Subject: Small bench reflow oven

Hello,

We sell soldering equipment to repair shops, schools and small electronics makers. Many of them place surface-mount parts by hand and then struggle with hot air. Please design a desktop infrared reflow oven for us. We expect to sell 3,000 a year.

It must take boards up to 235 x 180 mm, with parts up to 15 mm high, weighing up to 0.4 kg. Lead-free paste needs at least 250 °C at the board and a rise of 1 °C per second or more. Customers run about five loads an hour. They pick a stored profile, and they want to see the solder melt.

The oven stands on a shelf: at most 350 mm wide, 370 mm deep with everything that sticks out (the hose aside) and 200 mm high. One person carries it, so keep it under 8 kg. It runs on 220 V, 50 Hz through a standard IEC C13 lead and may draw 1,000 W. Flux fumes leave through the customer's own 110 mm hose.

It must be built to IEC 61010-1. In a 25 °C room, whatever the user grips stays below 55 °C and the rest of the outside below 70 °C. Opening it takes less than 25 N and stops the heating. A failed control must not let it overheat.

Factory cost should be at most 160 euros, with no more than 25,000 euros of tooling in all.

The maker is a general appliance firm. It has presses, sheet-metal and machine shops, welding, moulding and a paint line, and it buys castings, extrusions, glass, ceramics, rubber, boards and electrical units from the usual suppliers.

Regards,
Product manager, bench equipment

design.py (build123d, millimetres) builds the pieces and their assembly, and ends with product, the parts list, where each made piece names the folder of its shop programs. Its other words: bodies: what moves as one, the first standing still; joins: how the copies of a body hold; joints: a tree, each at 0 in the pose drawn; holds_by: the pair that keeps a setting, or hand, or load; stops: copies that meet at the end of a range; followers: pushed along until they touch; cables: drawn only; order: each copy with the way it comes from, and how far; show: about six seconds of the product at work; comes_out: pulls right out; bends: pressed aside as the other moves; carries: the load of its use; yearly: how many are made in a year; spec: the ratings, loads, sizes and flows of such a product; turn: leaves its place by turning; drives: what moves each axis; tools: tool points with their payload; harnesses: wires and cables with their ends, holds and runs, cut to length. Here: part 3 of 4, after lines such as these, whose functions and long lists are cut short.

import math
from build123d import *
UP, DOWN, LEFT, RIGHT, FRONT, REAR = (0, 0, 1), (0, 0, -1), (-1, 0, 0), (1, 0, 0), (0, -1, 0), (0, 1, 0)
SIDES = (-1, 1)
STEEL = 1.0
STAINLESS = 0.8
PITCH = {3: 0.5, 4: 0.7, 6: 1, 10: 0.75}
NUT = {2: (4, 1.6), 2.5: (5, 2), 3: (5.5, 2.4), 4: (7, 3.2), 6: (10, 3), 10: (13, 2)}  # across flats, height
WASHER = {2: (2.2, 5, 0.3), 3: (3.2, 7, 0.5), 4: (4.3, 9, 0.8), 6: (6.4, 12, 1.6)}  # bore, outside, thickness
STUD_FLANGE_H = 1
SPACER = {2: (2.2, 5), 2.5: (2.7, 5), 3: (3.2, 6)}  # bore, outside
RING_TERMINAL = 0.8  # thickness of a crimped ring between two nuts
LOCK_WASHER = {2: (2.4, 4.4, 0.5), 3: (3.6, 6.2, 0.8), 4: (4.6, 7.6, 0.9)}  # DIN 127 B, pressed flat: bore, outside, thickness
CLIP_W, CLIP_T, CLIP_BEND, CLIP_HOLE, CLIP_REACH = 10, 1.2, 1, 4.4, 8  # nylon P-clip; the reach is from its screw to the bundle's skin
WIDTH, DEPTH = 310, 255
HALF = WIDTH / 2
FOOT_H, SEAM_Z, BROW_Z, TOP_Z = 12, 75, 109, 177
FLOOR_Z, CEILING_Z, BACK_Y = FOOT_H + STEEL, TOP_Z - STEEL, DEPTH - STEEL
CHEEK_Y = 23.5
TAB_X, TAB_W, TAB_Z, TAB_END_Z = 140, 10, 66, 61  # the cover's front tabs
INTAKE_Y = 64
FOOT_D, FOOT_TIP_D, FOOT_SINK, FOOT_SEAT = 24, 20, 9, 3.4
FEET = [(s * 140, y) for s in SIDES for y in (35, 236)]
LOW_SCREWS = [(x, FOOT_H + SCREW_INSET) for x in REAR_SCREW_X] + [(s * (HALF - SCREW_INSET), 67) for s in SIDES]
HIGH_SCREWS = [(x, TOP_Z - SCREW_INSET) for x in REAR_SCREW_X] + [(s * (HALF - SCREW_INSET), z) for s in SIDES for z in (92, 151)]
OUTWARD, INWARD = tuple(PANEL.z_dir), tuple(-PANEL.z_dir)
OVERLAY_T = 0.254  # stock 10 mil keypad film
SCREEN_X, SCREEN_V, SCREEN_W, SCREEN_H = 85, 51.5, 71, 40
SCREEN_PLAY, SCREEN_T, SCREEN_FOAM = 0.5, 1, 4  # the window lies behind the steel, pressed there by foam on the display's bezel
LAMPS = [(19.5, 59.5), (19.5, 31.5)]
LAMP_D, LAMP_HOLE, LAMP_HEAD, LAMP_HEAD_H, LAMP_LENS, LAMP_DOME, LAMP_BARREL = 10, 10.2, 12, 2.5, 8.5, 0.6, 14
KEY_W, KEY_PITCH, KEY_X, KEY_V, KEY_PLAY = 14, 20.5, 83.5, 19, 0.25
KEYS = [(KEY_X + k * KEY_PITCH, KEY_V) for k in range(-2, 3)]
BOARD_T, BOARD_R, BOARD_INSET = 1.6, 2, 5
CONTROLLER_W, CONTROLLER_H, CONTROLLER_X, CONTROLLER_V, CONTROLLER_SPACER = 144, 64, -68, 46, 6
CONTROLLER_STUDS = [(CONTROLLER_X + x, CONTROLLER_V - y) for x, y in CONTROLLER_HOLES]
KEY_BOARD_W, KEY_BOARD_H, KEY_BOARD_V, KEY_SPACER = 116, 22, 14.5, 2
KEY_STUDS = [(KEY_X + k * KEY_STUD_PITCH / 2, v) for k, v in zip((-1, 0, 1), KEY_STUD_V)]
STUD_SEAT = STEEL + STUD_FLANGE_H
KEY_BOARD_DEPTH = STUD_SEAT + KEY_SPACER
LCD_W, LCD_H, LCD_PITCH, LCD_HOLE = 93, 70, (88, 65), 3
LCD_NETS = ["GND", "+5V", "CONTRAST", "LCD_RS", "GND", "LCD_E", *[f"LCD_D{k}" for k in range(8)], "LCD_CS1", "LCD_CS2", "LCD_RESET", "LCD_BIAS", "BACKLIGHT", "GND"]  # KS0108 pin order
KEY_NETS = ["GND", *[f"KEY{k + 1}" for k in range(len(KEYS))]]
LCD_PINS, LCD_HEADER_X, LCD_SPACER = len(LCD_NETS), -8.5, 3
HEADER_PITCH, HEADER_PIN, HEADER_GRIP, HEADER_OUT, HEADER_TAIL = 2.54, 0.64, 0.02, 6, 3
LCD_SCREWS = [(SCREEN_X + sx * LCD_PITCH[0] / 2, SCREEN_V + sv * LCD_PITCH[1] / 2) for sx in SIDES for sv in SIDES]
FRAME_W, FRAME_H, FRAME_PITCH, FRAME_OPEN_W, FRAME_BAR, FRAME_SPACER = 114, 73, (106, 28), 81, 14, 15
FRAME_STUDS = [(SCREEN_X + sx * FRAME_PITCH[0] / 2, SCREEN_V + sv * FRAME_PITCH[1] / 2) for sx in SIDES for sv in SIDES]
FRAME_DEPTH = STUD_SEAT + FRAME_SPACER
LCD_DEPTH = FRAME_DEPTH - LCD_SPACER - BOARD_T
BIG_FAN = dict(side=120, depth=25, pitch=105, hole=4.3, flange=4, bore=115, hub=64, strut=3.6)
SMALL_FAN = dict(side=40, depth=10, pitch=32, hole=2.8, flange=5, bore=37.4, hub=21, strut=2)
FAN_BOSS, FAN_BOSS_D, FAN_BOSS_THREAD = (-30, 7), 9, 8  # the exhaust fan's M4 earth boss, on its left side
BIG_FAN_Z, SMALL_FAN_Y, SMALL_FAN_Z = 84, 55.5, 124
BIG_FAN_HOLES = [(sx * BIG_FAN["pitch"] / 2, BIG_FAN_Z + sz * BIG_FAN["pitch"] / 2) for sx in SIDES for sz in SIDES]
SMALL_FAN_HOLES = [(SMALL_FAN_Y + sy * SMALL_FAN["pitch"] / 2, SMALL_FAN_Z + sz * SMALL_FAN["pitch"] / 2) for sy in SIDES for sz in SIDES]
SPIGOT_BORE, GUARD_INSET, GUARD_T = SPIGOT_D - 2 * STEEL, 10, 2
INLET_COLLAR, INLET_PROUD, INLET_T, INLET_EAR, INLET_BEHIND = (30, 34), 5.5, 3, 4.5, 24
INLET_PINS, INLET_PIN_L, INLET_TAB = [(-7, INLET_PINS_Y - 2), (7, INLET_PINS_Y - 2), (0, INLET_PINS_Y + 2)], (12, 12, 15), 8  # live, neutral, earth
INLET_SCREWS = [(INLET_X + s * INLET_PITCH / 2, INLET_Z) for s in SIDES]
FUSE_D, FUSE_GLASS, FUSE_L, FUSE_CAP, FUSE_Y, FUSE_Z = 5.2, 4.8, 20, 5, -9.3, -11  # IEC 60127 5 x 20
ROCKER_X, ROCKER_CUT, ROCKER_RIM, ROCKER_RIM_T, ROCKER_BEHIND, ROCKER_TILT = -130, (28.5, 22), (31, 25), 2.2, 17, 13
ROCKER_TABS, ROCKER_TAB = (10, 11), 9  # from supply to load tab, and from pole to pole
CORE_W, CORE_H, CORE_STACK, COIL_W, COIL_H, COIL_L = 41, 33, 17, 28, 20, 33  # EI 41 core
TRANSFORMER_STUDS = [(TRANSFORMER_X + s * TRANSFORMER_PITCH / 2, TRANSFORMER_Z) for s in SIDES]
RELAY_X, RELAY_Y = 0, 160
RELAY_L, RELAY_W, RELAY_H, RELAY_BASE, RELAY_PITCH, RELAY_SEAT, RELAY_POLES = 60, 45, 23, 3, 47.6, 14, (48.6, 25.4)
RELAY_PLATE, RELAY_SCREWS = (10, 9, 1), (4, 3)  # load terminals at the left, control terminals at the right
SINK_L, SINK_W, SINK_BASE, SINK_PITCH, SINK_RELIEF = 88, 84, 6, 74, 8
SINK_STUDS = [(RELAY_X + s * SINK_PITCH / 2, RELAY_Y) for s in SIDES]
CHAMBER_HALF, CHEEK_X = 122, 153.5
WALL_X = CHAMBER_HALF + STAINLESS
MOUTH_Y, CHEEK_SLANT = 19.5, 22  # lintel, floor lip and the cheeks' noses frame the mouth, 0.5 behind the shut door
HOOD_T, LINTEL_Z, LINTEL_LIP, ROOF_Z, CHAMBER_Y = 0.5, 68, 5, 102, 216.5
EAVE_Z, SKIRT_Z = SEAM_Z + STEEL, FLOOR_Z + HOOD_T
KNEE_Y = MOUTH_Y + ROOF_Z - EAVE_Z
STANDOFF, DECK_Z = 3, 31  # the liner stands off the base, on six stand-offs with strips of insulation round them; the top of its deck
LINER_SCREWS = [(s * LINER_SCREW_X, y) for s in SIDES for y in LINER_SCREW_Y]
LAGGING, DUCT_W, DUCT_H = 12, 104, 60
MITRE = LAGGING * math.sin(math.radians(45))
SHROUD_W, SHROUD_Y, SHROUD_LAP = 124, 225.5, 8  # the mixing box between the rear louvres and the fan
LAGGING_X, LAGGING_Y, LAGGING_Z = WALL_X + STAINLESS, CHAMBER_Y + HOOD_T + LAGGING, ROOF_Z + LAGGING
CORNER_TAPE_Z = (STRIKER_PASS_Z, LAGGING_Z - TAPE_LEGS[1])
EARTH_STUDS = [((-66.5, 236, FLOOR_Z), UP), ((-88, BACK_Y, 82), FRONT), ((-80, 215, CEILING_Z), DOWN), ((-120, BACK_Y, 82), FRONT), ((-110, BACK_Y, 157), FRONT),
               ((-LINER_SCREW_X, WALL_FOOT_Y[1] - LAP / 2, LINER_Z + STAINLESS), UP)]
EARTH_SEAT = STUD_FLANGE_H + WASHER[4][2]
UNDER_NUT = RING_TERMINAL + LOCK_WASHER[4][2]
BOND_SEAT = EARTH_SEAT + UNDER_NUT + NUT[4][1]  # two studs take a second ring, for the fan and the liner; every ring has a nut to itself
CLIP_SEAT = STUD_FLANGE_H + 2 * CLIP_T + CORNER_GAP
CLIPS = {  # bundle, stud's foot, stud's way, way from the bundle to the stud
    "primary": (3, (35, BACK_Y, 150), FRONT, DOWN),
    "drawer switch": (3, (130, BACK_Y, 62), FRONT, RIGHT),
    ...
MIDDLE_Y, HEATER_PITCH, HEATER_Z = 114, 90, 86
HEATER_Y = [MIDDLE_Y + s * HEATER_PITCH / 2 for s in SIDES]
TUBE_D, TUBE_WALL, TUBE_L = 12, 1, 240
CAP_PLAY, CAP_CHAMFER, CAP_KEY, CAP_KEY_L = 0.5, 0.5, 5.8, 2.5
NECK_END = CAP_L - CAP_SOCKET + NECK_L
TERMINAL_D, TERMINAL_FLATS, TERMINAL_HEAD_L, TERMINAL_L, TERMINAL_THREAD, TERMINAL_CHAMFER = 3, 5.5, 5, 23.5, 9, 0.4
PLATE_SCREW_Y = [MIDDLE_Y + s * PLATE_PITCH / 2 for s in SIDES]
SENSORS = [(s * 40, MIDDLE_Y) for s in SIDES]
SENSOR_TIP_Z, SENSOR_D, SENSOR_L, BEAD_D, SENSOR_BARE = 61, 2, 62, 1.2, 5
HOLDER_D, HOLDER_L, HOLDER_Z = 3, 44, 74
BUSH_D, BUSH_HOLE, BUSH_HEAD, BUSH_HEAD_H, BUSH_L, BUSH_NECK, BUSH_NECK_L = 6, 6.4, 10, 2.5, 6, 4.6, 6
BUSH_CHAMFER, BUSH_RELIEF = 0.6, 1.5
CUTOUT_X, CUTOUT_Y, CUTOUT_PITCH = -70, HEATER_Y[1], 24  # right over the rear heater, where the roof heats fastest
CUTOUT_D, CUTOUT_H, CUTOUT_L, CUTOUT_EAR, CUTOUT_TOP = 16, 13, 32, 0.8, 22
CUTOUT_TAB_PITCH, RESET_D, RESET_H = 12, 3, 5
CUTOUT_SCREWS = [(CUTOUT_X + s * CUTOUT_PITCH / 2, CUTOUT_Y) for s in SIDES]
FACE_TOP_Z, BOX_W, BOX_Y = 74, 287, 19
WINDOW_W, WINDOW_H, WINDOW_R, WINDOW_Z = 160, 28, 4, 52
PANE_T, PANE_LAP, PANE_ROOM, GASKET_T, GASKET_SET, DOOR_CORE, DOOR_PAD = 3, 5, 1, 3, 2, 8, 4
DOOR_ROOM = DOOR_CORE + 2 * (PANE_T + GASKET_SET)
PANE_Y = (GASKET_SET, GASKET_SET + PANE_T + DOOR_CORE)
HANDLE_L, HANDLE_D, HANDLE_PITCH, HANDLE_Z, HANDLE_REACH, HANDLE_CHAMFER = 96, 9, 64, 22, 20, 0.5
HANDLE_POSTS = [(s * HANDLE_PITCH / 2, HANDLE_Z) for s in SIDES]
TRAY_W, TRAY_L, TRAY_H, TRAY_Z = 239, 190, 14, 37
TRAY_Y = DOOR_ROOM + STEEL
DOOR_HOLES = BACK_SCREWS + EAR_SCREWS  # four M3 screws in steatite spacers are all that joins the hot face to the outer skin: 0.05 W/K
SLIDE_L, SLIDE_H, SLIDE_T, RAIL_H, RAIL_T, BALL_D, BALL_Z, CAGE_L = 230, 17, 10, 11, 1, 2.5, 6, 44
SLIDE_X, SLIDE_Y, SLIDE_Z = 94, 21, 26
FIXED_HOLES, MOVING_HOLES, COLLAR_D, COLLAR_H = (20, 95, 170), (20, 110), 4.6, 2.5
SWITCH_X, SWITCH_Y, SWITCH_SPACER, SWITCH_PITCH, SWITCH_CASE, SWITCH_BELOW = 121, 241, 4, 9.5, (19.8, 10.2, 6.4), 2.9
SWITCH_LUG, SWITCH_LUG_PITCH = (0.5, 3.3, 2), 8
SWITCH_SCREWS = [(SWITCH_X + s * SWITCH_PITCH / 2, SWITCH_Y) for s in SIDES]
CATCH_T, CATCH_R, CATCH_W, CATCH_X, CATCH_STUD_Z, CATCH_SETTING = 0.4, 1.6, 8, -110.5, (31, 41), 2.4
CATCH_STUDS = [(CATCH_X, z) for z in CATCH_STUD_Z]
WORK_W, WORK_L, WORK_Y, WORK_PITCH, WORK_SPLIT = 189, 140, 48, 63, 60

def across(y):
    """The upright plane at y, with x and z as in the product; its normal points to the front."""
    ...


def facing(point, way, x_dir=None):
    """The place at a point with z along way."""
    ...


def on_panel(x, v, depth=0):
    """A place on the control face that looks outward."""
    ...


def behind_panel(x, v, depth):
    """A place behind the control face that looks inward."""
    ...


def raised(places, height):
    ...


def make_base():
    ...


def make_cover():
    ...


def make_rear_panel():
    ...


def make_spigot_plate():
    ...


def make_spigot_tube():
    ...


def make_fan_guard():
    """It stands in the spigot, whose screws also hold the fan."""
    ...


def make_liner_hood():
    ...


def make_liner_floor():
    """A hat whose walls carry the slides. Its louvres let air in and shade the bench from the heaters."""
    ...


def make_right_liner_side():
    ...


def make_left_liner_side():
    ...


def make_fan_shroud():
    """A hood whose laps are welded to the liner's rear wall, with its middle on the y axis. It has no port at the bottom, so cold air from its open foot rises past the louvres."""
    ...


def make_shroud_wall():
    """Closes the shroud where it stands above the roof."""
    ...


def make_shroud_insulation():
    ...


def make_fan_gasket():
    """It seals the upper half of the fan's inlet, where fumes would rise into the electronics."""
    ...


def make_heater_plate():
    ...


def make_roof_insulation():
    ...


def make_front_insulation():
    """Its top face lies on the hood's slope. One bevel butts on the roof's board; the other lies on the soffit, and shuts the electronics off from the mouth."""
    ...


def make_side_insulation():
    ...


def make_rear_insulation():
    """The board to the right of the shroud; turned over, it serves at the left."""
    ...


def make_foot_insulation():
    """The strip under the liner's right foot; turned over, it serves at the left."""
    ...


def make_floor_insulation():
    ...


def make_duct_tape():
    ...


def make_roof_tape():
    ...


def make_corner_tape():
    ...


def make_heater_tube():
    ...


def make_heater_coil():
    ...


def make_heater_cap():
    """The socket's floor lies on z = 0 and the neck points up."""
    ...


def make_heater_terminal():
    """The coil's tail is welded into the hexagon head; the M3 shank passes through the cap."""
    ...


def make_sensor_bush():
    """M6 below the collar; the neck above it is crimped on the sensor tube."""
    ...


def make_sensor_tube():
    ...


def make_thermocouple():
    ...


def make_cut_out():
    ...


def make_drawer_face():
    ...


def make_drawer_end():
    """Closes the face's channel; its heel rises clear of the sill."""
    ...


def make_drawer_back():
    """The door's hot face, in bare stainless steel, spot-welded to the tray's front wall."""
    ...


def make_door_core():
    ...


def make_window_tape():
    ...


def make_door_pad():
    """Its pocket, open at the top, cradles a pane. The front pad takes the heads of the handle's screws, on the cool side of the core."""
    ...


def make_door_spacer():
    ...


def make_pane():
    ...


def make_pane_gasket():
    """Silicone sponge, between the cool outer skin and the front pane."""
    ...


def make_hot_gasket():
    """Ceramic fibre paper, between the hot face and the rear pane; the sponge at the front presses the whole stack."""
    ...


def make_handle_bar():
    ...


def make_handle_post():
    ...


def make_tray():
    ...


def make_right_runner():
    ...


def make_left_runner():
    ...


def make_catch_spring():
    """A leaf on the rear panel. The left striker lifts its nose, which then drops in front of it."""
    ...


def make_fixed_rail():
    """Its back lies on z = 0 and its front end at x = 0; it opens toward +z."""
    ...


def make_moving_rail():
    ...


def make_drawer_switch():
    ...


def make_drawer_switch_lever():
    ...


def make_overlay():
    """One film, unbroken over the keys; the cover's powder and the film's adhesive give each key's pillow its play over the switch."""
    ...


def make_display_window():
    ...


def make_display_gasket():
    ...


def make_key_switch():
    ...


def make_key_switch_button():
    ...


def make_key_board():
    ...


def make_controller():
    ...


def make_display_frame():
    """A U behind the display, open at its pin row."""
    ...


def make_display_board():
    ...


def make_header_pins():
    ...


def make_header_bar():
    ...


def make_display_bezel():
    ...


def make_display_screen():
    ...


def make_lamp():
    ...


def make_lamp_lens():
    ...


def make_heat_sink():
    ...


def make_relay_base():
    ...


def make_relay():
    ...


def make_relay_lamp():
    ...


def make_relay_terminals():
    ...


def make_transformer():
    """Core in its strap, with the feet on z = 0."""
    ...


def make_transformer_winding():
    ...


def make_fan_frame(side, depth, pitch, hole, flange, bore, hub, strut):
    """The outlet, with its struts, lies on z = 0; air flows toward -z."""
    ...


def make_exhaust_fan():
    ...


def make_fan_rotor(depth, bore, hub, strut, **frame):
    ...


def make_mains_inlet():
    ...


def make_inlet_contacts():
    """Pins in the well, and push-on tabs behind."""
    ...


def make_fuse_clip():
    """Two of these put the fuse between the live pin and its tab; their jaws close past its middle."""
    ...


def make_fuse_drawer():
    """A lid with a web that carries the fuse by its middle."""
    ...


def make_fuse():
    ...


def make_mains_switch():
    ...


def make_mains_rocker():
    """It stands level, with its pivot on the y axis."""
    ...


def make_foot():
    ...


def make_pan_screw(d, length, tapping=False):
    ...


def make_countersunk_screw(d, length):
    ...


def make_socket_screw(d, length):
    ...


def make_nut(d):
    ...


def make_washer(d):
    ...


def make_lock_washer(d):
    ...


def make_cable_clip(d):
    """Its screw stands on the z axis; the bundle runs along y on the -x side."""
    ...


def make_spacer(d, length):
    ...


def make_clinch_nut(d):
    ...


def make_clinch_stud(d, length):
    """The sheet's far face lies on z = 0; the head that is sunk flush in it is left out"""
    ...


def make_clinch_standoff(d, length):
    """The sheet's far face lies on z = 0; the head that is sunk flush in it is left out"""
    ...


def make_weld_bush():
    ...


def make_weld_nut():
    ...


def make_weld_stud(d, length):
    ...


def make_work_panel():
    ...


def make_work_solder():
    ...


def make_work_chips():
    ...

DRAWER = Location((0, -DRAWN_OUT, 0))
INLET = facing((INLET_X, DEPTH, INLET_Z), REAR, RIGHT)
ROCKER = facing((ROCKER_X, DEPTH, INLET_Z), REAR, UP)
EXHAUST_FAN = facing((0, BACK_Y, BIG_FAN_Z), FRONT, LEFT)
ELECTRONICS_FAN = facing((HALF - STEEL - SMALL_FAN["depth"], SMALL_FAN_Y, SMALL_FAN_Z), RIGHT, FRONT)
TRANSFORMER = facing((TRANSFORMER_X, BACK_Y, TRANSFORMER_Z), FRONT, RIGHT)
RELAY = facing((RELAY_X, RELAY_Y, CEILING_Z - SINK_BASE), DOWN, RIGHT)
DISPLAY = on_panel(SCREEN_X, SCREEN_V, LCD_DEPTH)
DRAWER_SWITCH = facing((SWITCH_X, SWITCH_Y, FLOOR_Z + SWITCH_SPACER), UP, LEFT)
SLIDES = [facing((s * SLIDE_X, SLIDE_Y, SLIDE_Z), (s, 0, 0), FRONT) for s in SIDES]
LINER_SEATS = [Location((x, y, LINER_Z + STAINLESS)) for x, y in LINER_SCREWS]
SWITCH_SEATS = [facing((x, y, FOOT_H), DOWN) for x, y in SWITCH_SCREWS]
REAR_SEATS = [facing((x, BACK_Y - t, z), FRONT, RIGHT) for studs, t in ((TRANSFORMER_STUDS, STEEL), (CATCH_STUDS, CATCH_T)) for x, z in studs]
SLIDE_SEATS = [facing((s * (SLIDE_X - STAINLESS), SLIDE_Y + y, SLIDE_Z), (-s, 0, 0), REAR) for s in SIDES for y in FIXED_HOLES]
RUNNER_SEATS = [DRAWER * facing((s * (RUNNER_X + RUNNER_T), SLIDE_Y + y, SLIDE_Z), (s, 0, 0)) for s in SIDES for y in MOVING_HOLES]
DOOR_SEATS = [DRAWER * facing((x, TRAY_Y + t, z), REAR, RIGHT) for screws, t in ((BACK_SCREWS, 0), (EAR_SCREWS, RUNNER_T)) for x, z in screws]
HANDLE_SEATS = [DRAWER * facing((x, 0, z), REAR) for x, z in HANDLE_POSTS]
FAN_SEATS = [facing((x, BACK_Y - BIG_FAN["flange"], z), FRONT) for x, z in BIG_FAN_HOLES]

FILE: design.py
HEATER_ENDS = [facing((s * TUBE_L / 2, y, HEATER_Z), (s, 0, 0)) for y in HEATER_Y for s in SIDES]
HEATER_RINGS = raised(HEATER_ENDS, NECK_END + NUT[3][1])
EARTHS = [facing(*stud) for stud in EARTH_STUDS]
EARTH_RINGS, BOND_RINGS = raised(EARTHS, EARTH_SEAT), raised([EARTHS[1], EARTHS[3]], BOND_SEAT)
FAN_EARTH = EXHAUST_FAN * facing((BIG_FAN["side"] / 2, *FAN_BOSS), RIGHT)
HEADER = behind_panel(SCREEN_X + LCD_HEADER_X, SCREEN_V + LCD_PITCH[1] / 2, LCD_DEPTH + BOARD_T) * Rotation(0, 0, 90)
CLIP_PLACES = {name: facing(*place) for name, (d, *place) in CLIPS.items()}
WORK = DRAWER * Location((0, WORK_Y, TRAY_Z + STAINLESS))


def clips(d):
    return [name for name in CLIPS if CLIPS[name][0] == d]


def in_door(y):
    """The place of a layer of the door whose rear face lies at y."""
    return DRAWER * facing((0, y, WINDOW_Z), FRONT, RIGHT)


if __name__ == "__main__":
    m3x5, m3x6, lock3, lock4 = make_pan_screw(3, 5), make_pan_screw(3, 6), make_lock_washer(3), make_lock_washer(4)
    nut3, nut4, washer3, washer4, clinch3 = make_nut(3), make_nut(4), make_washer(3), make_washer(4), make_clinch_nut(3)
    stud3, weld_nut, coil = make_weld_stud(3, 12), make_weld_nut(), make_heater_coil()
    assembly = Compound(children=[
        Location() * make_base(),  # Base-1
        *[Location((x, y, FLOOR_Z)) * make_clinch_nut(4) for x, y in FEET],  # Foot nut
        *[Location((x, y, 0)) * make_foot() for x, y in FEET],  # Foot
        *[facing((x, y, FOOT_H - FOOT_SEAT), DOWN) * make_pan_screw(4, 8) for x, y in FEET],  # Foot screw
        *[Location((x, y, FOOT_H)) * make_clinch_standoff(3, STEEL + STANDOFF) for x, y in LINER_SCREWS],  # Liner standoff
        *[facing((x, BACK_Y - STEEL, z), FRONT) * clinch3 for x, z in LOW_SCREWS],  # Base nut
        *[place * make_fixed_rail() for place in SLIDES],  # Fixed rail
        *[DRAWER * place * make_moving_rail() for place in SLIDES],  # Moving rail
        *[facing((s * (SLIDE_X + RAIL_T), SLIDE_Y + y, SLIDE_Z), (s, 0, 0)) * m3x6 for s in SIDES for y in FIXED_HOLES],  # Slide screw
        *[place * lock3 for place in SLIDE_SEATS],  # Slide lock washer
        *[place * nut3 for place in raised(SLIDE_SEATS, LOCK_WASHER[3][2])],  # Slide nut
        DRAWER_SWITCH * make_drawer_switch(),  # Drawer switch-1
        DRAWER_SWITCH * make_drawer_switch_lever(),  # Drawer switch lever-1
        *[Location((x, y, FLOOR_Z)) * make_spacer(2, SWITCH_SPACER) for x, y in SWITCH_SCREWS],  # Switch spacer
        *[place * make_washer(2) for place in SWITCH_SEATS],  # Switch washer
        *[place * make_lock_washer(2) for place in raised(SWITCH_SEATS, WASHER[2][2])],  # Switch lock washer
        *[place * make_pan_screw(2, 16) for place in raised(SWITCH_SEATS, WASHER[2][2] + LOCK_WASHER[2][2])],  # Switch screw
        *[Location((x, y, FLOOR_Z + SWITCH_SPACER + SWITCH_CASE[2])) * make_nut(2) for x, y in SWITCH_SCREWS],  # Switch nut

        Location() * make_liner_floor(),  # Liner floor-1
        Location() * make_liner_hood(),  # Liner hood-1
        Location() * make_left_liner_side(),  # Left liner side-1
        Location() * make_right_liner_side(),  # Right liner side-1
        Location((0, 0, BIG_FAN_Z)) * make_fan_shroud(),  # Fan shroud-1
        facing((0, CHAMBER_Y, ROOF_Z), FRONT, RIGHT) * make_shroud_wall(),  # Shroud wall-1
        facing((0, SHROUD_Y, BIG_FAN_Z), REAR, RIGHT) * make_fan_gasket(),  # Fan gasket-1
        *[facing((s * CHAMBER_HALF, y, HEATER_Z), (-s, 0, 0)) * weld_nut for s in SIDES for y in PLATE_SCREW_Y],  # Plate nut
        *[facing((s * TAB_X, CHEEK_Y + STAINLESS, TAB_Z), REAR, UP) * weld_nut for s in SIDES],  # Front nut
        *[place * washer3 for place in LINER_SEATS],  # Liner washer
        *[place * lock3 for place in raised(LINER_SEATS, WASHER[3][2])],  # Liner lock washer
        *[place * m3x6 for place in raised(LINER_SEATS, WASHER[3][2] + LOCK_WASHER[3][2])],  # Liner screw
        *[facing((-TUBE_L / 2, y, HEATER_Z), RIGHT) * make_heater_tube() for y in HEATER_Y],  # Heater tube
        *[facing((0, y, HEATER_Z), RIGHT) * coil for y in HEATER_Y],  # Heater coil

        *[place * make_heater_cap() for place in HEATER_ENDS],  # Heater cap
        *[place * make_heater_terminal() for place in raised(HEATER_ENDS, CAP_KEY_L)],  # Heater terminal
        *[place * nut3 for place in raised(HEATER_ENDS, NECK_END)],  # Terminal nut
        *[place * lock3 for place in raised(HEATER_RINGS, RING_TERMINAL)],  # Terminal lock washer
        *[place * nut3 for place in raised(HEATER_RINGS, RING_TERMINAL + LOCK_WASHER[3][2])],  # Terminal lock nut
        *[facing((s * WALL_X, MIDDLE_Y, HEATER_Z), (s, 0, 0), REAR) * make_heater_plate() for s in SIDES],  # Heater plate
        *[facing((s * LAGGING_X, y, HEATER_Z), (s, 0, 0)) * m3x5 for s in SIDES for y in PLATE_SCREW_Y],  # Plate screw
        *[Location((x, y, ROOF_Z)) * make_sensor_bush() for x, y in SENSORS],  # Sensor bush
        *[facing((x, y, ROOF_Z - HOOD_T), DOWN) * make_washer(BUSH_D) for x, y in SENSORS],  # Bush washer
        *[facing((x, y, ROOF_Z - HOOD_T - WASHER[BUSH_D][2]), DOWN) * make_nut(BUSH_D) for x, y in SENSORS],  # Bush nut
        *[Location((x, y, HOLDER_Z)) * make_sensor_tube() for x, y in SENSORS],  # Sensor tube
        *[Location((x, y, SENSOR_TIP_Z)) * make_thermocouple() for x, y in SENSORS],  # Thermocouple
        Location((CUTOUT_X, CUTOUT_Y, ROOF_Z)) * make_cut_out(),  # Thermal cutout-1
        *[Location((x, y, ROOF_Z + CUTOUT_EAR)) * m3x5 for x, y in CUTOUT_SCREWS],  # Cutout screw
        *[facing((x, y, ROOF_Z - HOOD_T), DOWN) * nut3 for x, y in CUTOUT_SCREWS],  # Cutout nut
        Location((0, 0, ROOF_Z)) * make_roof_insulation(),  # Roof insulation-1
        facing((0, (MOUTH_Y + KNEE_Y) / 2 - MITRE, (EAVE_Z + ROOF_Z) / 2 + MITRE), Vector(REAR) + DOWN, LEFT) * make_front_insulation(),  # Front insulation-1
        *[Plane.YZ.offset(x).location * make_side_insulation() for x in (-LAGGING_X - LAGGING, LAGGING_X)],  # Side insulation
        *[facing((0, y, 0), (0, -s, 0), (s, 0, 0)) * make_rear_insulation() for s, y in zip(SIDES, (LAGGING_Y - LAGGING, LAGGING_Y))],  # Rear insulation
        facing((0, CHAMBER_Y - HOOD_T, LAGGING_Z), FRONT, RIGHT) * make_shroud_insulation(),  # Shroud insulation-1
        *[facing((0, 0, z), (0, 0, s), (s, 0, 0)) * make_foot_insulation() for s, z in zip(SIDES, (FLOOR_Z + STANDOFF, FLOOR_Z))],  # Foot insulation
        Location((0, 0, FLOOR_Z)) * make_floor_insulation(),  # Floor insulation-1
        Location((0, INTAKE_Y, FLOOR_Z)) * make_duct_tape(),  # Duct tape-1
        *[facing((s * (LAGGING_X + LAGGING), (KNEE_Y + LAGGING_Y) / 2, LAGGING_Z), (0, -s, 0), (s, 0, 0)) * make_roof_tape() for s in SIDES],  # Roof tape
        *[facing((s * (LAGGING_X + LAGGING), LAGGING_Y, sum(CORNER_TAPE_Z) / 2), (0, 0, s), (s, 0, 0)) * make_corner_tape() for s in SIDES],  # Corner tape

        across(DEPTH).location * make_rear_panel(),  # Rear panel-1
        *[facing((x, DEPTH, z), REAR) * washer3 for x, z in LOW_SCREWS + HIGH_SCREWS],  # Rear washer
        *[facing((x, DEPTH + WASHER[3][2], z), REAR) * m3x6 for x, z in LOW_SCREWS + HIGH_SCREWS],  # Rear screw
        facing((0, DEPTH, BIG_FAN_Z), REAR, RIGHT) * make_spigot_plate(),  # Spigot plate-1
        facing((0, DEPTH + STEEL, BIG_FAN_Z), REAR, DOWN) * make_spigot_tube(),  # Spigot tube-1
        facing((0, DEPTH + STEEL + GUARD_INSET, BIG_FAN_Z), REAR, RIGHT) * make_fan_guard(),  # Fan guard-1
        EXHAUST_FAN * make_exhaust_fan(),  # Exhaust fan-1
        EXHAUST_FAN * make_fan_rotor(**BIG_FAN),  # Exhaust fan rotor-1
        *[facing((x, DEPTH + STEEL, z), REAR) * washer4 for x, z in BIG_FAN_HOLES],  # Spigot washer
        *[facing((x, DEPTH + STEEL + WASHER[4][2], z), REAR) * make_pan_screw(4, 12) for x, z in BIG_FAN_HOLES],  # Spigot screw
        *[place * lock4 for place in FAN_SEATS],  # Spigot lock washer
        *[place * nut4 for place in raised(FAN_SEATS, LOCK_WASHER[4][2])],  # Spigot nut
        INLET * make_mains_inlet(),  # Mains inlet-1
        INLET * make_inlet_contacts(),  # Inlet contacts-1
        *[INLET * Location((s * (FUSE_L - FUSE_CAP) / 2, FUSE_Y, FUSE_Z)) * make_fuse_clip() for s in SIDES],  # Fuse clip
        INLET * make_fuse_drawer(),  # Fuse drawer-1
        INLET * facing((0, FUSE_Y, FUSE_Z), RIGHT) * make_fuse(),  # Fuse-1
        *[facing((x, DEPTH + INLET_T, z), REAR) * make_countersunk_screw(3, 8) for x, z in INLET_SCREWS],  # Inlet screw
        *[facing((x, BACK_Y, z), FRONT, UP) * nut3 for x, z in INLET_SCREWS],  # Inlet nut
        ROCKER * make_mains_switch(),  # Mains switch-1
        ROCKER * Location((0, 0, ROCKER_RIM_T / 2), (0, ROCKER_TILT, 0)) * make_mains_rocker(),  # Mains rocker-1
        TRANSFORMER * make_transformer(),  # Transformer-1
        TRANSFORMER * make_transformer_winding(),  # Transformer winding-1
        Location((CATCH_X, 0, 0)) * make_catch_spring(),  # Catch spring-1
        *[facing((x, DEPTH, z), FRONT) * make_clinch_stud(3, 8) for x, z in TRANSFORMER_STUDS + CATCH_STUDS],  # Rear stud
        *[place * washer3 for place in REAR_SEATS],  # Rear stud washer
        *[place * lock3 for place in raised(REAR_SEATS, WASHER[3][2])],  # Rear stud lock washer
        *[place * nut3 for place in raised(REAR_SEATS, WASHER[3][2] + LOCK_WASHER[3][2])],  # Rear stud nut

        Location() * make_cover(),  # Cover-1
        *[facing((x, BACK_Y - STEEL, z), FRONT) * clinch3 for x, z in HIGH_SCREWS],  # Cover nut
        *[facing((s * TAB_X, CHEEK_Y - STEEL, TAB_Z), FRONT) * m3x6 for s in SIDES],  # Front screw
        on_panel(0, 0) * make_overlay(),  # Overlay-1
        on_panel(SCREEN_X, SCREEN_V, STEEL + SCREEN_T) * make_display_window(),  # Display window-1
        on_panel(SCREEN_X, SCREEN_V, STEEL + SCREEN_T + SCREEN_FOAM) * make_display_gasket(),  # Display gasket-1
        *[on_panel(x, v, -OVERLAY_T) * make_lamp() for x, v in LAMPS],  # Lamp
        *[on_panel(x, v, -OVERLAY_T) * make_lamp_lens() for x, v in LAMPS],  # Lamp lens
        *[behind_panel(x, v, STEEL) * make_nut(LAMP_D) for x, v in LAMPS],  # Lamp nut
        *[on_panel(x, v, KEY_BOARD_DEPTH) * make_key_switch() for x, v in KEYS],  # Key switch
        *[on_panel(x, v, KEY_BOARD_DEPTH) * make_key_switch_button() for x, v in KEYS],  # Key switch button
        on_panel(KEY_X, KEY_BOARD_V, KEY_BOARD_DEPTH + BOARD_T) * make_key_board(),  # Key board-1
        *[behind_panel(x, v, STEEL) * stud3 for x, v in KEY_STUDS],  # Key board stud
        *[behind_panel(x, v, STUD_SEAT) * make_spacer(3, KEY_SPACER) for x, v in KEY_STUDS],  # Key board spacer
        *[behind_panel(x, v, KEY_BOARD_DEPTH + BOARD_T) * nut3 for x, v in KEY_STUDS],  # Key board nut
        DISPLAY * make_display_board(),  # Display board-1
        DISPLAY * make_display_bezel(),  # Display bezel-1
        DISPLAY * make_display_screen(),  # Display screen-1
        HEADER * make_header_bar(),  # Header bar-1
        HEADER * make_header_pins(),  # Header pins-1
        on_panel(SCREEN_X, SCREEN_V, FRAME_DEPTH + STEEL) * make_display_frame(),  # Display frame-1
        *[on_panel(x, v, LCD_DEPTH) * make_pan_screw(2.5, 10) for x, v in LCD_SCREWS],  # Display screw
        *[on_panel(x, v, FRAME_DEPTH) * make_spacer(2.5, LCD_SPACER) for x, v in LCD_SCREWS],  # Display spacer
        *[behind_panel(x, v, FRAME_DEPTH + STEEL) * make_nut(2.5) for x, v in LCD_SCREWS],  # Display nut
        *[behind_panel(x, v, STEEL) * make_weld_stud(3, 20) for x, v in FRAME_STUDS],  # Frame stud
        *[behind_panel(x, v, STUD_SEAT) * make_spacer(3, FRAME_SPACER) for x, v in FRAME_STUDS],  # Frame spacer
        *[behind_panel(x, v, FRAME_DEPTH + STEEL) * nut3 for x, v in FRAME_STUDS],  # Frame nut
        behind_panel(CONTROLLER_X, CONTROLLER_V, STUD_SEAT + CONTROLLER_SPACER) * make_controller(),  # Controller-1
        *[behind_panel(x, v, STEEL) * stud3 for x, v in CONTROLLER_STUDS],  # Controller stud
        *[behind_panel(x, v, STUD_SEAT) * make_spacer(3, CONTROLLER_SPACER) for x, v in CONTROLLER_STUDS],  # Controller spacer
        *[behind_panel(x, v, STUD_SEAT + CONTROLLER_SPACER + BOARD_T) * nut3 for x, v in CONTROLLER_STUDS],  # Controller nut
        ELECTRONICS_FAN * make_fan_frame(**SMALL_FAN),  # Electronics fan-1
        ELECTRONICS_FAN * make_fan_rotor(**SMALL_FAN),  # Electronics fan rotor-1
        *[facing((HALF, y, z), RIGHT) * make_pan_screw(3.5, 9.5, tapping=True) for y, z in SMALL_FAN_HOLES],  # Side screw
        facing((RELAY_X, RELAY_Y, CEILING_Z), DOWN, RIGHT) * make_heat_sink(),  # Heat sink-1
        *[facing((x, y, CEILING_Z), DOWN) * make_weld_stud(4, 12) for x, y in SINK_STUDS],  # Sink stud
        *[facing((x, y, CEILING_Z - SINK_BASE), DOWN) * washer4 for x, y in SINK_STUDS],  # Sink washer
        *[facing((x, y, CEILING_Z - SINK_BASE - WASHER[4][2]), DOWN) * nut4 for x, y in SINK_STUDS],  # Sink nut
        RELAY * make_relay(),  # Relay-1
        RELAY * make_relay_base(),  # Relay base-1
        RELAY * make_relay_terminals(),  # Relay terminals-1
        RELAY * make_relay_lamp(),  # Relay lamp-1
        *[RELAY * Location((s * RELAY_PITCH / 2, 0, RELAY_BASE)) * make_pan_screw(4, 8) for s in SIDES],  # Relay screw

        *[place * make_weld_stud(4, 16) for place in EARTHS],  # Earth stud
        *[place * washer4 for place in raised(EARTHS, STUD_FLANGE_H)],  # Earth washer
        *[place * lock4 for place in raised([*EARTH_RINGS, *BOND_RINGS, FAN_EARTH], RING_TERMINAL)],  # Lock washer
        *[place * nut4 for place in raised(EARTH_RINGS, UNDER_NUT)],  # Earth nut
        *[place * nut4 for place in raised(BOND_RINGS, UNDER_NUT)],  # Earth lock nut
        FAN_EARTH * Location((0, 0, UNDER_NUT)) * make_pan_screw(4, 8),  # Fan earth screw-1
        *[place * make_weld_stud(4, 10) for place in CLIP_PLACES.values()],  # Clip stud
        *[place * make_cable_clip(3) for place in raised(map(CLIP_PLACES.get, clips(3)), STUD_FLANGE_H)],  # Pair clip
        *[place * make_cable_clip(4) for place in raised(map(CLIP_PLACES.get, clips(4)), STUD_FLANGE_H)],  # Bundle clip
        *[place * washer4 for place in raised(CLIP_PLACES.values(), CLIP_SEAT)],  # Clip washer
        *[place * nut4 for place in raised(CLIP_PLACES.values(), CLIP_SEAT + WASHER[4][2])],  # Clip nut

        DRAWER * make_drawer_face(),  # Drawer face-1
        *[DRAWER * Plane.YZ.offset(x).location * make_drawer_end() for x in (-BOX_W / 2, BOX_W / 2 - STEEL)],  # Drawer end
        DRAWER * across(TRAY_Y).location * make_drawer_back(),  # Drawer back-1
        in_door(GASKET_T) * make_pane_gasket(),  # Pane gasket-1
        in_door(DOOR_ROOM) * make_hot_gasket(),  # Hot gasket-1
        *[in_door(y + PANE_T) * make_pane() for y in PANE_Y],  # Pane
        *[in_door(y) * make_door_pad() for y in (PANE_Y[1] - DOOR_CORE, PANE_Y[1] + DOOR_PAD)],  # Door pad
        in_door(PANE_Y[1]) * make_door_core(),  # Door core-1
        in_door(PANE_Y[1]) * make_window_tape(),  # Window tape-1
        *[DRAWER * facing((x, 0, z), REAR) * make_door_spacer() for x, z in DOOR_HOLES],  # Door spacer
        *[DRAWER * facing((x, 0, z), REAR) * make_weld_bush() for x, z in DOOR_HOLES],  # Door bush
        *[place * washer3 for place in DOOR_SEATS],  # Door washer
        *[place * lock3 for place in raised(DOOR_SEATS, WASHER[3][2])],  # Door lock washer
        *[place * make_socket_screw(3, 16) for place in raised(DOOR_SEATS, WASHER[3][2] + LOCK_WASHER[3][2])],  # Door screw
        DRAWER * facing((0, -STEEL - HANDLE_REACH, HANDLE_Z), RIGHT, REAR) * make_handle_bar(),  # Handle bar-1
        *[DRAWER * facing((x, -STEEL, z), FRONT) * make_handle_post() for x, z in HANDLE_POSTS],  # Handle post
        *[place * lock4 for place in HANDLE_SEATS],  # Handle lock washer
        *[place * make_pan_screw(4, 8) for place in raised(HANDLE_SEATS, LOCK_WASHER[4][2])],  # Handle screw
        DRAWER * make_tray(),  # Tray-1
        DRAWER * make_left_runner(),  # Left runner-1
        DRAWER * make_right_runner(),  # Right runner-1
        *[place * lock3 for place in RUNNER_SEATS],  # Runner lock washer
        *[place * m3x6 for place in raised(RUNNER_SEATS, LOCK_WASHER[3][2])],  # Runner screw

        WORK * make_work_panel(),  # Work panel-1
        WORK * Location((0, 0, BOARD_T)) * make_work_solder(),  # Work solder-1
        WORK * Location((0, 0, BOARD_T)) * make_work_chips(),  # Work chips-1
    ])


# ---- Product

CREAM, BRIGHT = "#ddd6c6 paint", "polished stainless steel"  # the sheet and bar come bright from the mill
FOIL = "aluminium"  # the fibre board comes faced with foil; its cut edges are bare
DC01, SS304, SS301, FIBRE = "steel DC01", "stainless steel 304", "stainless spring steel 301", "ceramic fibre board"
FUSED_INLET = "IEC appliance inlet C14, 10 A, with fuse drawer and raised collar, screwed, 4.8 mm tabs"
KEY_NUMBERS = range(1, len(KEYS) + 1)


def each(name, count, first=1):
    return [f"{name}-{k}" for k in range(first, first + count)]


def made(name, material, finish, **more):
    return {name: {"folder": name.lower().replace(" ", "_"), "material": material, "finish": finish, **more}}


def standard(size, *names, **more):
    return {name: {"bought": size, **more} for name in names}


def stainless(size, *names):
    """Fasteners in the chamber, which must still undo after years of heat and flux."""
    return standard(size, *names, material=SS304, finish="stainless steel")


def unit(sold_as, *parts, **more):
    """The parts of one bought unit: name, material, finish, grams and any threads."""
    return {name: {"bought": sold_as, "material": material, "finish": finish, "grams": grams, **({"threads": threads} if threads else {}), **more} for name, material, finish, grams, *threads in parts}


def thread(male, d, start, end, x=0):
    return {"male": male, "d": d, "pitch": PITCH[d], "from": [x, 0, start], "to": [x, 0, end]}


def weld_studs(d, length, grams, *names):
    return unit(f"weld stud M{d} x {length}, ISO 13918 PT, steel 4.8, copper plated", *[(name, "mild steel S235", "copper plated steel", grams, thread(True, d, STUD_FLANGE_H, length)) for name in names])


def spacer(name, d, length):
    bore, outside = SPACER[d]
    return unit(f"round spacer M{d} x {length}, bore {bore}, outside {outside}, nylon", (name, "PA6", "white plastic", round(0.02 * length, 2)))


def put(copies, way, travel=20):
    return {"put": [copies] if isinstance(copies, str) else copies, "from": way, "travel": travel}


def joined(copies, other, how):
    return [[copy, other, how] for copy in copies]


def heater_steps(k):
    left, right = 2 * k - 1, 2 * k
    return {"group": f"heater {k}", "steps": [
        {"put": [f"Heater coil-{k}"]}, put(f"Heater terminal-{left}", LEFT), put(f"Heater terminal-{right}", RIGHT),
        put(f"Heater tube-{k}", RIGHT, 280),
        put(f"Heater cap-{left}", LEFT, 40), put(f"Heater cap-{right}", RIGHT, 40),
        put(f"Terminal nut-{left}", LEFT), put(f"Terminal nut-{right}", RIGHT)]}


def earth_parts(piece, way):
    """The copies of a piece on the earth studs that point that way."""
    return [f"{piece}-{k}" for k, stud in enumerate(EARTH_STUDS, 1) if stud[1] == way]


def clip_copy(name):
    d = CLIPS[name][0]
    return f"{'Pair' if d == 3 else 'Bundle'} clip-{clips(d).index(name) + 1}"


def clip_parts(piece, way):
    """The copies of a piece at the clips whose studs point that way."""
    return [f"{piece}-{k}" if piece else clip_copy(name) for k, name in enumerate(CLIPS, 1) if CLIPS[name][2] == way]


def clip_steps(way):
    return [put(clip_parts(piece, way), way) for piece in (None, "Clip washer", "Clip nut")]


# ---- Wiring
# Mains keeps to the left of the roof and low voltage to the right. All that leads to the cover is plugged by hand, and is long enough for the cover to be lifted
# clear; its earth is the longest, and is bolted while the cover stands beside the oven

MAINS_WIRE, EARTH_WIRE, LEAD = "0.75 mm2 silicone", "0.75 mm2 silicone green-yellow", "AWG22 silicone 600 V"
HEATER_WIRE, HEATER_AMPS = "0.75 mm2 PTFE", 3.7  # its terminals at the heaters and the cutout, which reach 200 C, are bare nickel


def spot(place, x=0, y=0, z=0):
    return [round(value, 2) for value in (place * Location((x, y, z))).position]


def end(on, by, at, out, **more):
    return {"on": on, "by": by, "at": at, "out": out, **more}


def socket(ref, board="Controller-1", **more):
    return {"board": board, "ref": ref, **more}


def clip(name):
    d, _, way, leg = CLIPS[name]
    return {"by": clip_copy(name), "at": spot(CLIP_PLACES[name], -CLIP_REACH - d / 2, 0, STUD_FLANGE_H + CLIP_T + d / 2), "along": tuple(Vector(way).cross(Vector(leg)))}


def taped(x, y, d, along):
    """Polyimide tape holds a bundle of diameter d on the roof's insulation."""
    return {"by": "tape", "on": "Roof insulation-1", "at": [x, y, LAGGING_Z + d / 2], "along": along}


def inlet_tab(k):
    return end("Inlet contacts-1", "spade 4.8", spot(INLET, *INLET_PINS[k], -INLET_BEHIND - 1), FRONT)


def rocker_tab(pole, load):
    return end("Mains switch-1", "spade 6.3", spot(ROCKER, load * ROCKER_TABS[0], pole * ROCKER_TABS[1] / 2, -ROCKER_BEHIND - 1), FRONT)


def cutout_tab(side):
    return end("Thermal cutout-1", "spade 6.3", [CUTOUT_X + side * CUTOUT_TAB_PITCH / 2, CUTOUT_Y, ROOF_Z + CUTOUT_H + 1], UP)


def heater_ring(k, out):
    return end(f"Heater terminal-{k}", "ring M3", spot(HEATER_RINGS[k - 1]), out, row=(LEFT, RIGHT)[k % 2 == 0])


def relay_fork(side, pole):
    at = spot(RELAY, side * RELAY_POLES[0] / 2, pole * RELAY_POLES[1] / 2, RELAY_SEAT + RELAY_PLATE[2])
    return end("Relay terminals-1", f"fork M{RELAY_SCREWS[side > 0]}", at, (side, 0, 0), row=DOWN)


def relay_plug(out, **more):
    """One half of the pair on the roof at which the relay's load wires part from the chamber."""
    return end("Roof insulation-1", "Mini-Fit 2", [-95, 125, LAGGING_Z + 4], out, row=UP, **more)


def earth_ring(k, out, seat=EARTH_SEAT, **more):
    return end(f"Earth stud-{k}", "ring M4", spot(EARTHS[k - 1], z=seat), out, row=EARTH_STUDS[k - 1][1], **more)


def sleeved(*via):
    """A run in silicone-coated glass sleeving, against heat and as a second insulation."""
    return {"via": list(via), "cover": "white sleeve"}


def single(name, after, net, wire, amps, start, way, finish, sleeve=False, **holds):
    """One wire with a terminal at each end."""
    run = ["a", *way, "b"]
    return {"name": name, "after": after, "ends": {"a": start, "b": finish}, "holds": holds, "runs": [sleeved(*run) if sleeve else run], "wires": [[net, "a.1", "b.1", wire, amps]]}


HARNESSES = [
    # on the rear panel
    single("Inlet live", "Mains switch-1", "L_INLET", f"{MAINS_WIRE} brown", 3.8, inlet_tab(0), [55, [-108, 208, 133]], rocker_tab(1, False)),
    single("Inlet neutral", "Mains switch-1", "N_INLET", f"{MAINS_WIRE} blue", 3.8, inlet_tab(1), [90, [-90, 203, 132], [-124, 203, 134]], rocker_tab(-1, False)),
    single("Inlet earth", "Earth washer-2", "PE", EARTH_WIRE, 0, inlet_tab(2), [100, [-94, 210, 123], [-104, 222, 120], [-103, 243, 113]], earth_ring(2, (-0.5, 0, 0.87))),
    single("Fan earth", "Earth nut-2", "PE", EARTH_WIRE, 0, earth_ring(2, (0.87, 0, -0.5), BOND_SEAT), [45, [-66, 246, 78]],
           end("Fan earth screw-1", "ring M4", spot(FAN_EARTH), DOWN, row=LEFT)),
    single("Base earth", "Earth washer-4", "PE", EARTH_WIRE, 0, earth_ring(4, (0.6, 0, -0.8)), [80, [-92, 242, 58], [-84, 238, 40], [-90, 237, 24]],
           earth_ring(1, LEFT, after="@rear")),
    single("Liner earth", "Earth nut-4", "PE", EARTH_WIRE, 0, earth_ring(4, (-0.6, 0, -0.8), BOND_SEAT), [80, [-143, 241, 45]], earth_ring(6, REAR, after="@rear")),
    single("Cover earth", "Earth washer-3", "PE", EARTH_WIRE, 0, earth_ring(5, LEFT, after="Earth washer-5"),
           [260, [-139, 236, 160], [-146, 190, 165], [-144, 145, 168], [-128, 136, 170], [-120, 160, 170], [-114, 202, 170]], earth_ring(3, LEFT)),

    # heater circuit and the controller's mains corner
    single("Heater link", "Heater plate-2", "HEATER_LINK", f"{HEATER_WIRE} white", HEATER_AMPS, heater_ring(2, (0, 0.87, 0.5)), [80], heater_ring(4, (0, -0.87, 0.5)), sleeve=True),
    {"name": "Heater feed", "after": "@rear",
     "ends": {"plug": relay_plug(FRONT), "cutout": cutout_tab(1), "heater": heater_ring(1, UP)},
     "holds": {"t": taped(-95, 96, 5.2, FRONT)},
     "runs": [["plug", 20, "t"], sleeved("t", 135, [-84, 82, 120], [-73, 100, 122], [-68, 135, 145], "cutout"), sleeved("t", 75, [-112, 76, 119], [-134, 70, 119], "heater")],
     "wires": [["L_GUARDED", "cutout.1", "plug.1", f"{HEATER_WIRE} brown", HEATER_AMPS], ["L_HEATER", "plug.2", "heater.1", f"{HEATER_WIRE} white", HEATER_AMPS]]},

    {"name": "Relay load", "after": "Relay screw-1",
     "ends": {"plug": relay_plug(REAR, mates="Heater feed.plug", after="@cover"), "line": relay_fork(-1, -1), "load": relay_fork(-1, 1)},
     "holds": {"y": {"at": [-68, 160, 163], "along": RIGHT}},
     "runs": [sleeved("plug", 170, [-92, 180, 119], [-82, 198, 140], [-94, 182, 162], [-90, 162, 164], "y"), ["y", 40, "line"], ["y", 40, "load"]],
     "wires": [["L_GUARDED", "plug.1", "line.1", f"{MAINS_WIRE} brown", HEATER_AMPS], ["L_HEATER", "load.1", "plug.2", f"{MAINS_WIRE} white", HEATER_AMPS]]},
    {"name": "Mains", "after": "@rear",
     "ends": {"live": rocker_tab(1, True), "neutral": rocker_tab(-1, True), "cutout": cutout_tab(-1), "heater": heater_ring(3, UP), "ctl": socket("J1"),
              "primary": end("Transformer winding-1", "lead", spot(TRANSFORMER, -COIL_W / 2, 10, 14), LEFT),
              "fan": end("Exhaust fan-1", "lead", spot(EXHAUST_FAN, 0, -BIG_FAN["side"] / 2, 3), UP)},
     "holds": {"c1": clip("primary"), "c2": clip("mains"), "y": {"at": [-118, 190, 146], "along": FRONT}, "t": taped(-115, 150, 6.8, FRONT)},
     "runs": [sleeved("live", 100, [-104, 196, 138], [-84, 170, 146], "cutout"), sleeved("neutral", 100, [-140, 175, 130], "heater"), ["live", 40, "y"], ["neutral", 45, "y"],
              ["primary", 55, "c1", 70, "c2"], ["fan", 50, "c2"], ["c2", 120, [-95, 228, 156], "y"],
              sleeved("y", 55, "t", 200, [-118, 112, 120], [-138, 92, 135], [-138, 112, 160], [-116, 124, 150], [-112, 100, 138], [-117, 80, 133], "ctl")],
     "wires": [["L", "live.1", "cutout.1", f"{HEATER_WIRE} brown", HEATER_AMPS], ["N", "neutral.1", "heater.1", f"{HEATER_WIRE} blue", HEATER_AMPS],
               ["L", "live.1", "ctl.1", f"{MAINS_WIRE} brown", 0.13], ["N", "neutral.1", "ctl.2", f"{MAINS_WIRE} blue", 0.13],
               ["N", "ctl.3", "primary.1", f"{LEAD} red", 0.03], ["L_FUSED", "ctl.4", "primary.2", f"{LEAD} red", 0.03],
               ["N", "ctl.5", "fan.1", f"{LEAD} black", 0.1], ["L_FAN", "ctl.6", "fan.2", f"{LEAD} black", 0.1]]},

    # low voltage, from the base to the controller
    {"name": "Low voltage", "after": "@rear",
     "ends": {"ac": socket("J2"), "ctl": socket("J4"),
              "secondary": end("Transformer winding-1", "lead", spot(TRANSFORMER, 0, -COIL_L / 2, 14), DOWN),
              "switch": end("Drawer switch-1", "solder", spot(DRAWER_SWITCH, -SWITCH_LUG_PITCH / 2, -SWITCH_BELOW - 2, SWITCH_CASE[2] / 2 + 1), UP, row=RIGHT, pitch=SWITCH_LUG_PITCH)},
     "holds": {"c1": clip("drawer switch"), "t1": taped(105, 205, 5.2, FRONT), "t2": taped(55, 95, 5.2, LEFT), "y": {"at": [-18, 92, 142], "along": LEFT}},
     "runs": [["switch", 50, "c1", 100, [118, 238, 115], "t1"], ["secondary", 45, "t1"], sleeved("t1", 140, [95, 125, 118], "t2", 140, [25, 92, 118], [20, 78, 132], [38, 84, 148], [15, 92, 146], "y"),
              ["y", 60, "ctl"], ["y", 95, [-60, 92, 155], "ac"]],
     "wires": [["AC1", "secondary.1", "ac.1", f"{LEAD} yellow", 0.55], ["AC2", "secondary.2", "ac.2", f"{LEAD} yellow", 0.55],
               ["+12V", "ctl.1", "switch.1", f"{LEAD} orange", 0.03], ["SHUT", "switch.2", "ctl.3", f"{LEAD} violet", 0.03]]},
    # the sensors' braid is porous, so they are sleeved from end to end, and taped where no free length reaches the cutout, the relay or the controller's mains corner
    {"name": "Thermocouples", "after": "@chamber",
     "ends": {"ctl": socket("J3"), **{f"tc{k}": end(f"Thermocouple-{k}", "lead", [x, y, SENSOR_TIP_Z + SENSOR_L], UP) for k, (x, y) in enumerate(SENSORS, 1)}},
     "holds": {"t": taped(8, 82, 4.6, FRONT)},
     "runs": [sleeved("tc1", 90, [-28, 114, 140], [0, 104, 122], "t"), sleeved("tc2", 80, [30, 116, 140], [12, 104, 123], "t"),
              sleeved("t", 150, [2, 62, 126], [-14, 66, 131], [-22, 90, 126], [-44, 96, 126], "ctl")],
     "cables": [{"kind": "2x0.2 type K thermocouple cable, glass braid", "d": SENSOR_D, "from": f"tc{k}", "to": "ctl",
                 "cores": [[f"TC{k}-", "1", str(2 * k - 1), "white", 0], [f"TC{k}+", "2", str(2 * k), "green", 0]]} for k in (1, 2)]},

    # within the cover
    {"name": "Display", "after": "Controller nut-1",
     "ends": {"ctl": socket("J8"), "lcd": end("Header bar-1", f"Dupont {LCD_PINS}", spot(HEADER, z=HEADER_PITCH), INWARD, row=RIGHT)},
     "runs": [{"via": ["lcd", 140, [60, 84, 142], [10, 68, 126], "ctl"], "cover": "ties"}],
     "wires": [[net, f"ctl.{k}", f"lcd.{k}", "AWG28 " + ("red" if k == 1 else "grey"), 0.1 if net in ("GND", "+5V", "BACKLIGHT") else 0.001] for k, net in enumerate(LCD_NETS, 1)]},
    {"name": "Keys", "after": "Controller nut-1",  # these wires lie on the warm face of the front insulation
     "ends": {"ctl": socket("J9"), "keys": socket("J1", "Key board-1")},
     "runs": [["keys", 100, [20, 25, 106], "ctl"]],
     "wires": [[net, f"ctl.{k}", f"keys.{k}", "AWG26 silicone " + ("black" if k == 1 else "white"), 0.001] for k, net in enumerate(KEY_NETS, 1)]},
    {"name": "Lamps", "after": "Controller nut-1",
     "ends": {"ctl": socket("J7"), **{name: end(f"Lamp-{k}", "lead", spot(behind_panel(x, v, LAMP_BARREL - OVERLAY_T)), INWARD) for k, name, (x, v) in zip((1, 2), ("fan", "heat"), LAMPS)}},
     "runs": [["fan", 50, "ctl"], ["heat", 60, "ctl"]],
     "wires": [["+12V", "ctl.1", "fan.1", "AWG26 red", 0.015], ["LAMP_N", "ctl.2", "fan.2", "AWG26 black", 0.015],
               ["SHUT", "ctl.3", "heat.1", "AWG26 red", 0.015], ["HEAT_N", "ctl.4", "heat.2", "AWG26 black", 0.015]]},
    {"name": "Relay input", "after": "Pair clip-3",
     "ends": {"ctl": socket("J5"), "plus": relay_fork(1, 1), "minus": relay_fork(1, -1)},
     "holds": {"c1": clip("relay near"), "c2": clip("relay far")},
     "runs": [["plus", 50, "c1"], ["minus", 65, "c1"], {"via": ["c1", 82, "c2", 70, "ctl"], "cover": "twisted"}],
     "wires": [["SHUT", "ctl.1", "plus.1", "AWG24 red", 0.012], ["HEAT_N", "ctl.2", "minus.1", "AWG24 black", 0.012]]},
    {"name": "Electronics fan", "after": "Pair clip-3",
     "ends": {"ctl": socket("J6"), "fan": end("Electronics fan-1", "lead", spot(ELECTRONICS_FAN, 0, -SMALL_FAN["side"] / 2, 2), UP)},
     "holds": {"c1": clip("fan near"), "c2": clip("fan far")},
     "runs": [{"via": ["fan", 60, "c1", 100, "c2", 75, "ctl"], "cover": "twisted"}],
     "wires": [["COOL_N", "ctl.1", "fan.1", "AWG24 black", 0.09], ["+12V", "ctl.2", "fan.2", "AWG24 red", 0.09]]},
]

product = {
    "name": "Desktop infrared reflow oven",
    "yearly": 3000,
    "pieces": {
        **made("Base", DC01, CREAM), **made("Cover", DC01, CREAM), **made("Rear panel", DC01, CREAM),
        **made("Spigot plate", DC01, CREAM), **made("Spigot tube", DC01, CREAM), **made("Fan guard", DC01, CREAM),
        **made("Catch spring", SS301, "stainless steel", flexible=True),
        **made("Liner hood", SS304, BRIGHT), **made("Left liner side", SS304, BRIGHT), **made("Right liner side", SS304, BRIGHT),
        **made("Liner floor", SS304, BRIGHT), **made("Heater plate", SS304, BRIGHT), **made("Floor insulation", FIBRE, FOIL), **made("Foot insulation", FIBRE, FOIL),
        **made("Fan shroud", SS304, BRIGHT), **made("Shroud wall", SS304, BRIGHT), **made("Shroud insulation", FIBRE, FOIL),
        **made("Hot gasket", FIBRE, "white felt"),
        **made("Roof insulation", FIBRE, FOIL), **made("Front insulation", FIBRE, FOIL), **made("Side insulation", FIBRE, FOIL), **made("Rear insulation", FIBRE, FOIL),
        **made("Heater tube", "quartz glass", "clear"), **made("Heater cap", "ceramic steatite", "white ceramic"),
        **made("Heater terminal", SS304, "stainless steel", threads=[thread(True, TERMINAL_D, TERMINAL_L - TERMINAL_THREAD, TERMINAL_L)]),
        **made("Sensor bush", "stainless steel 303", "stainless steel", threads=[thread(True, BUSH_D, -BUSH_RELIEF, -BUSH_L)]),
        **made("Sensor tube", SS304, "stainless steel"),
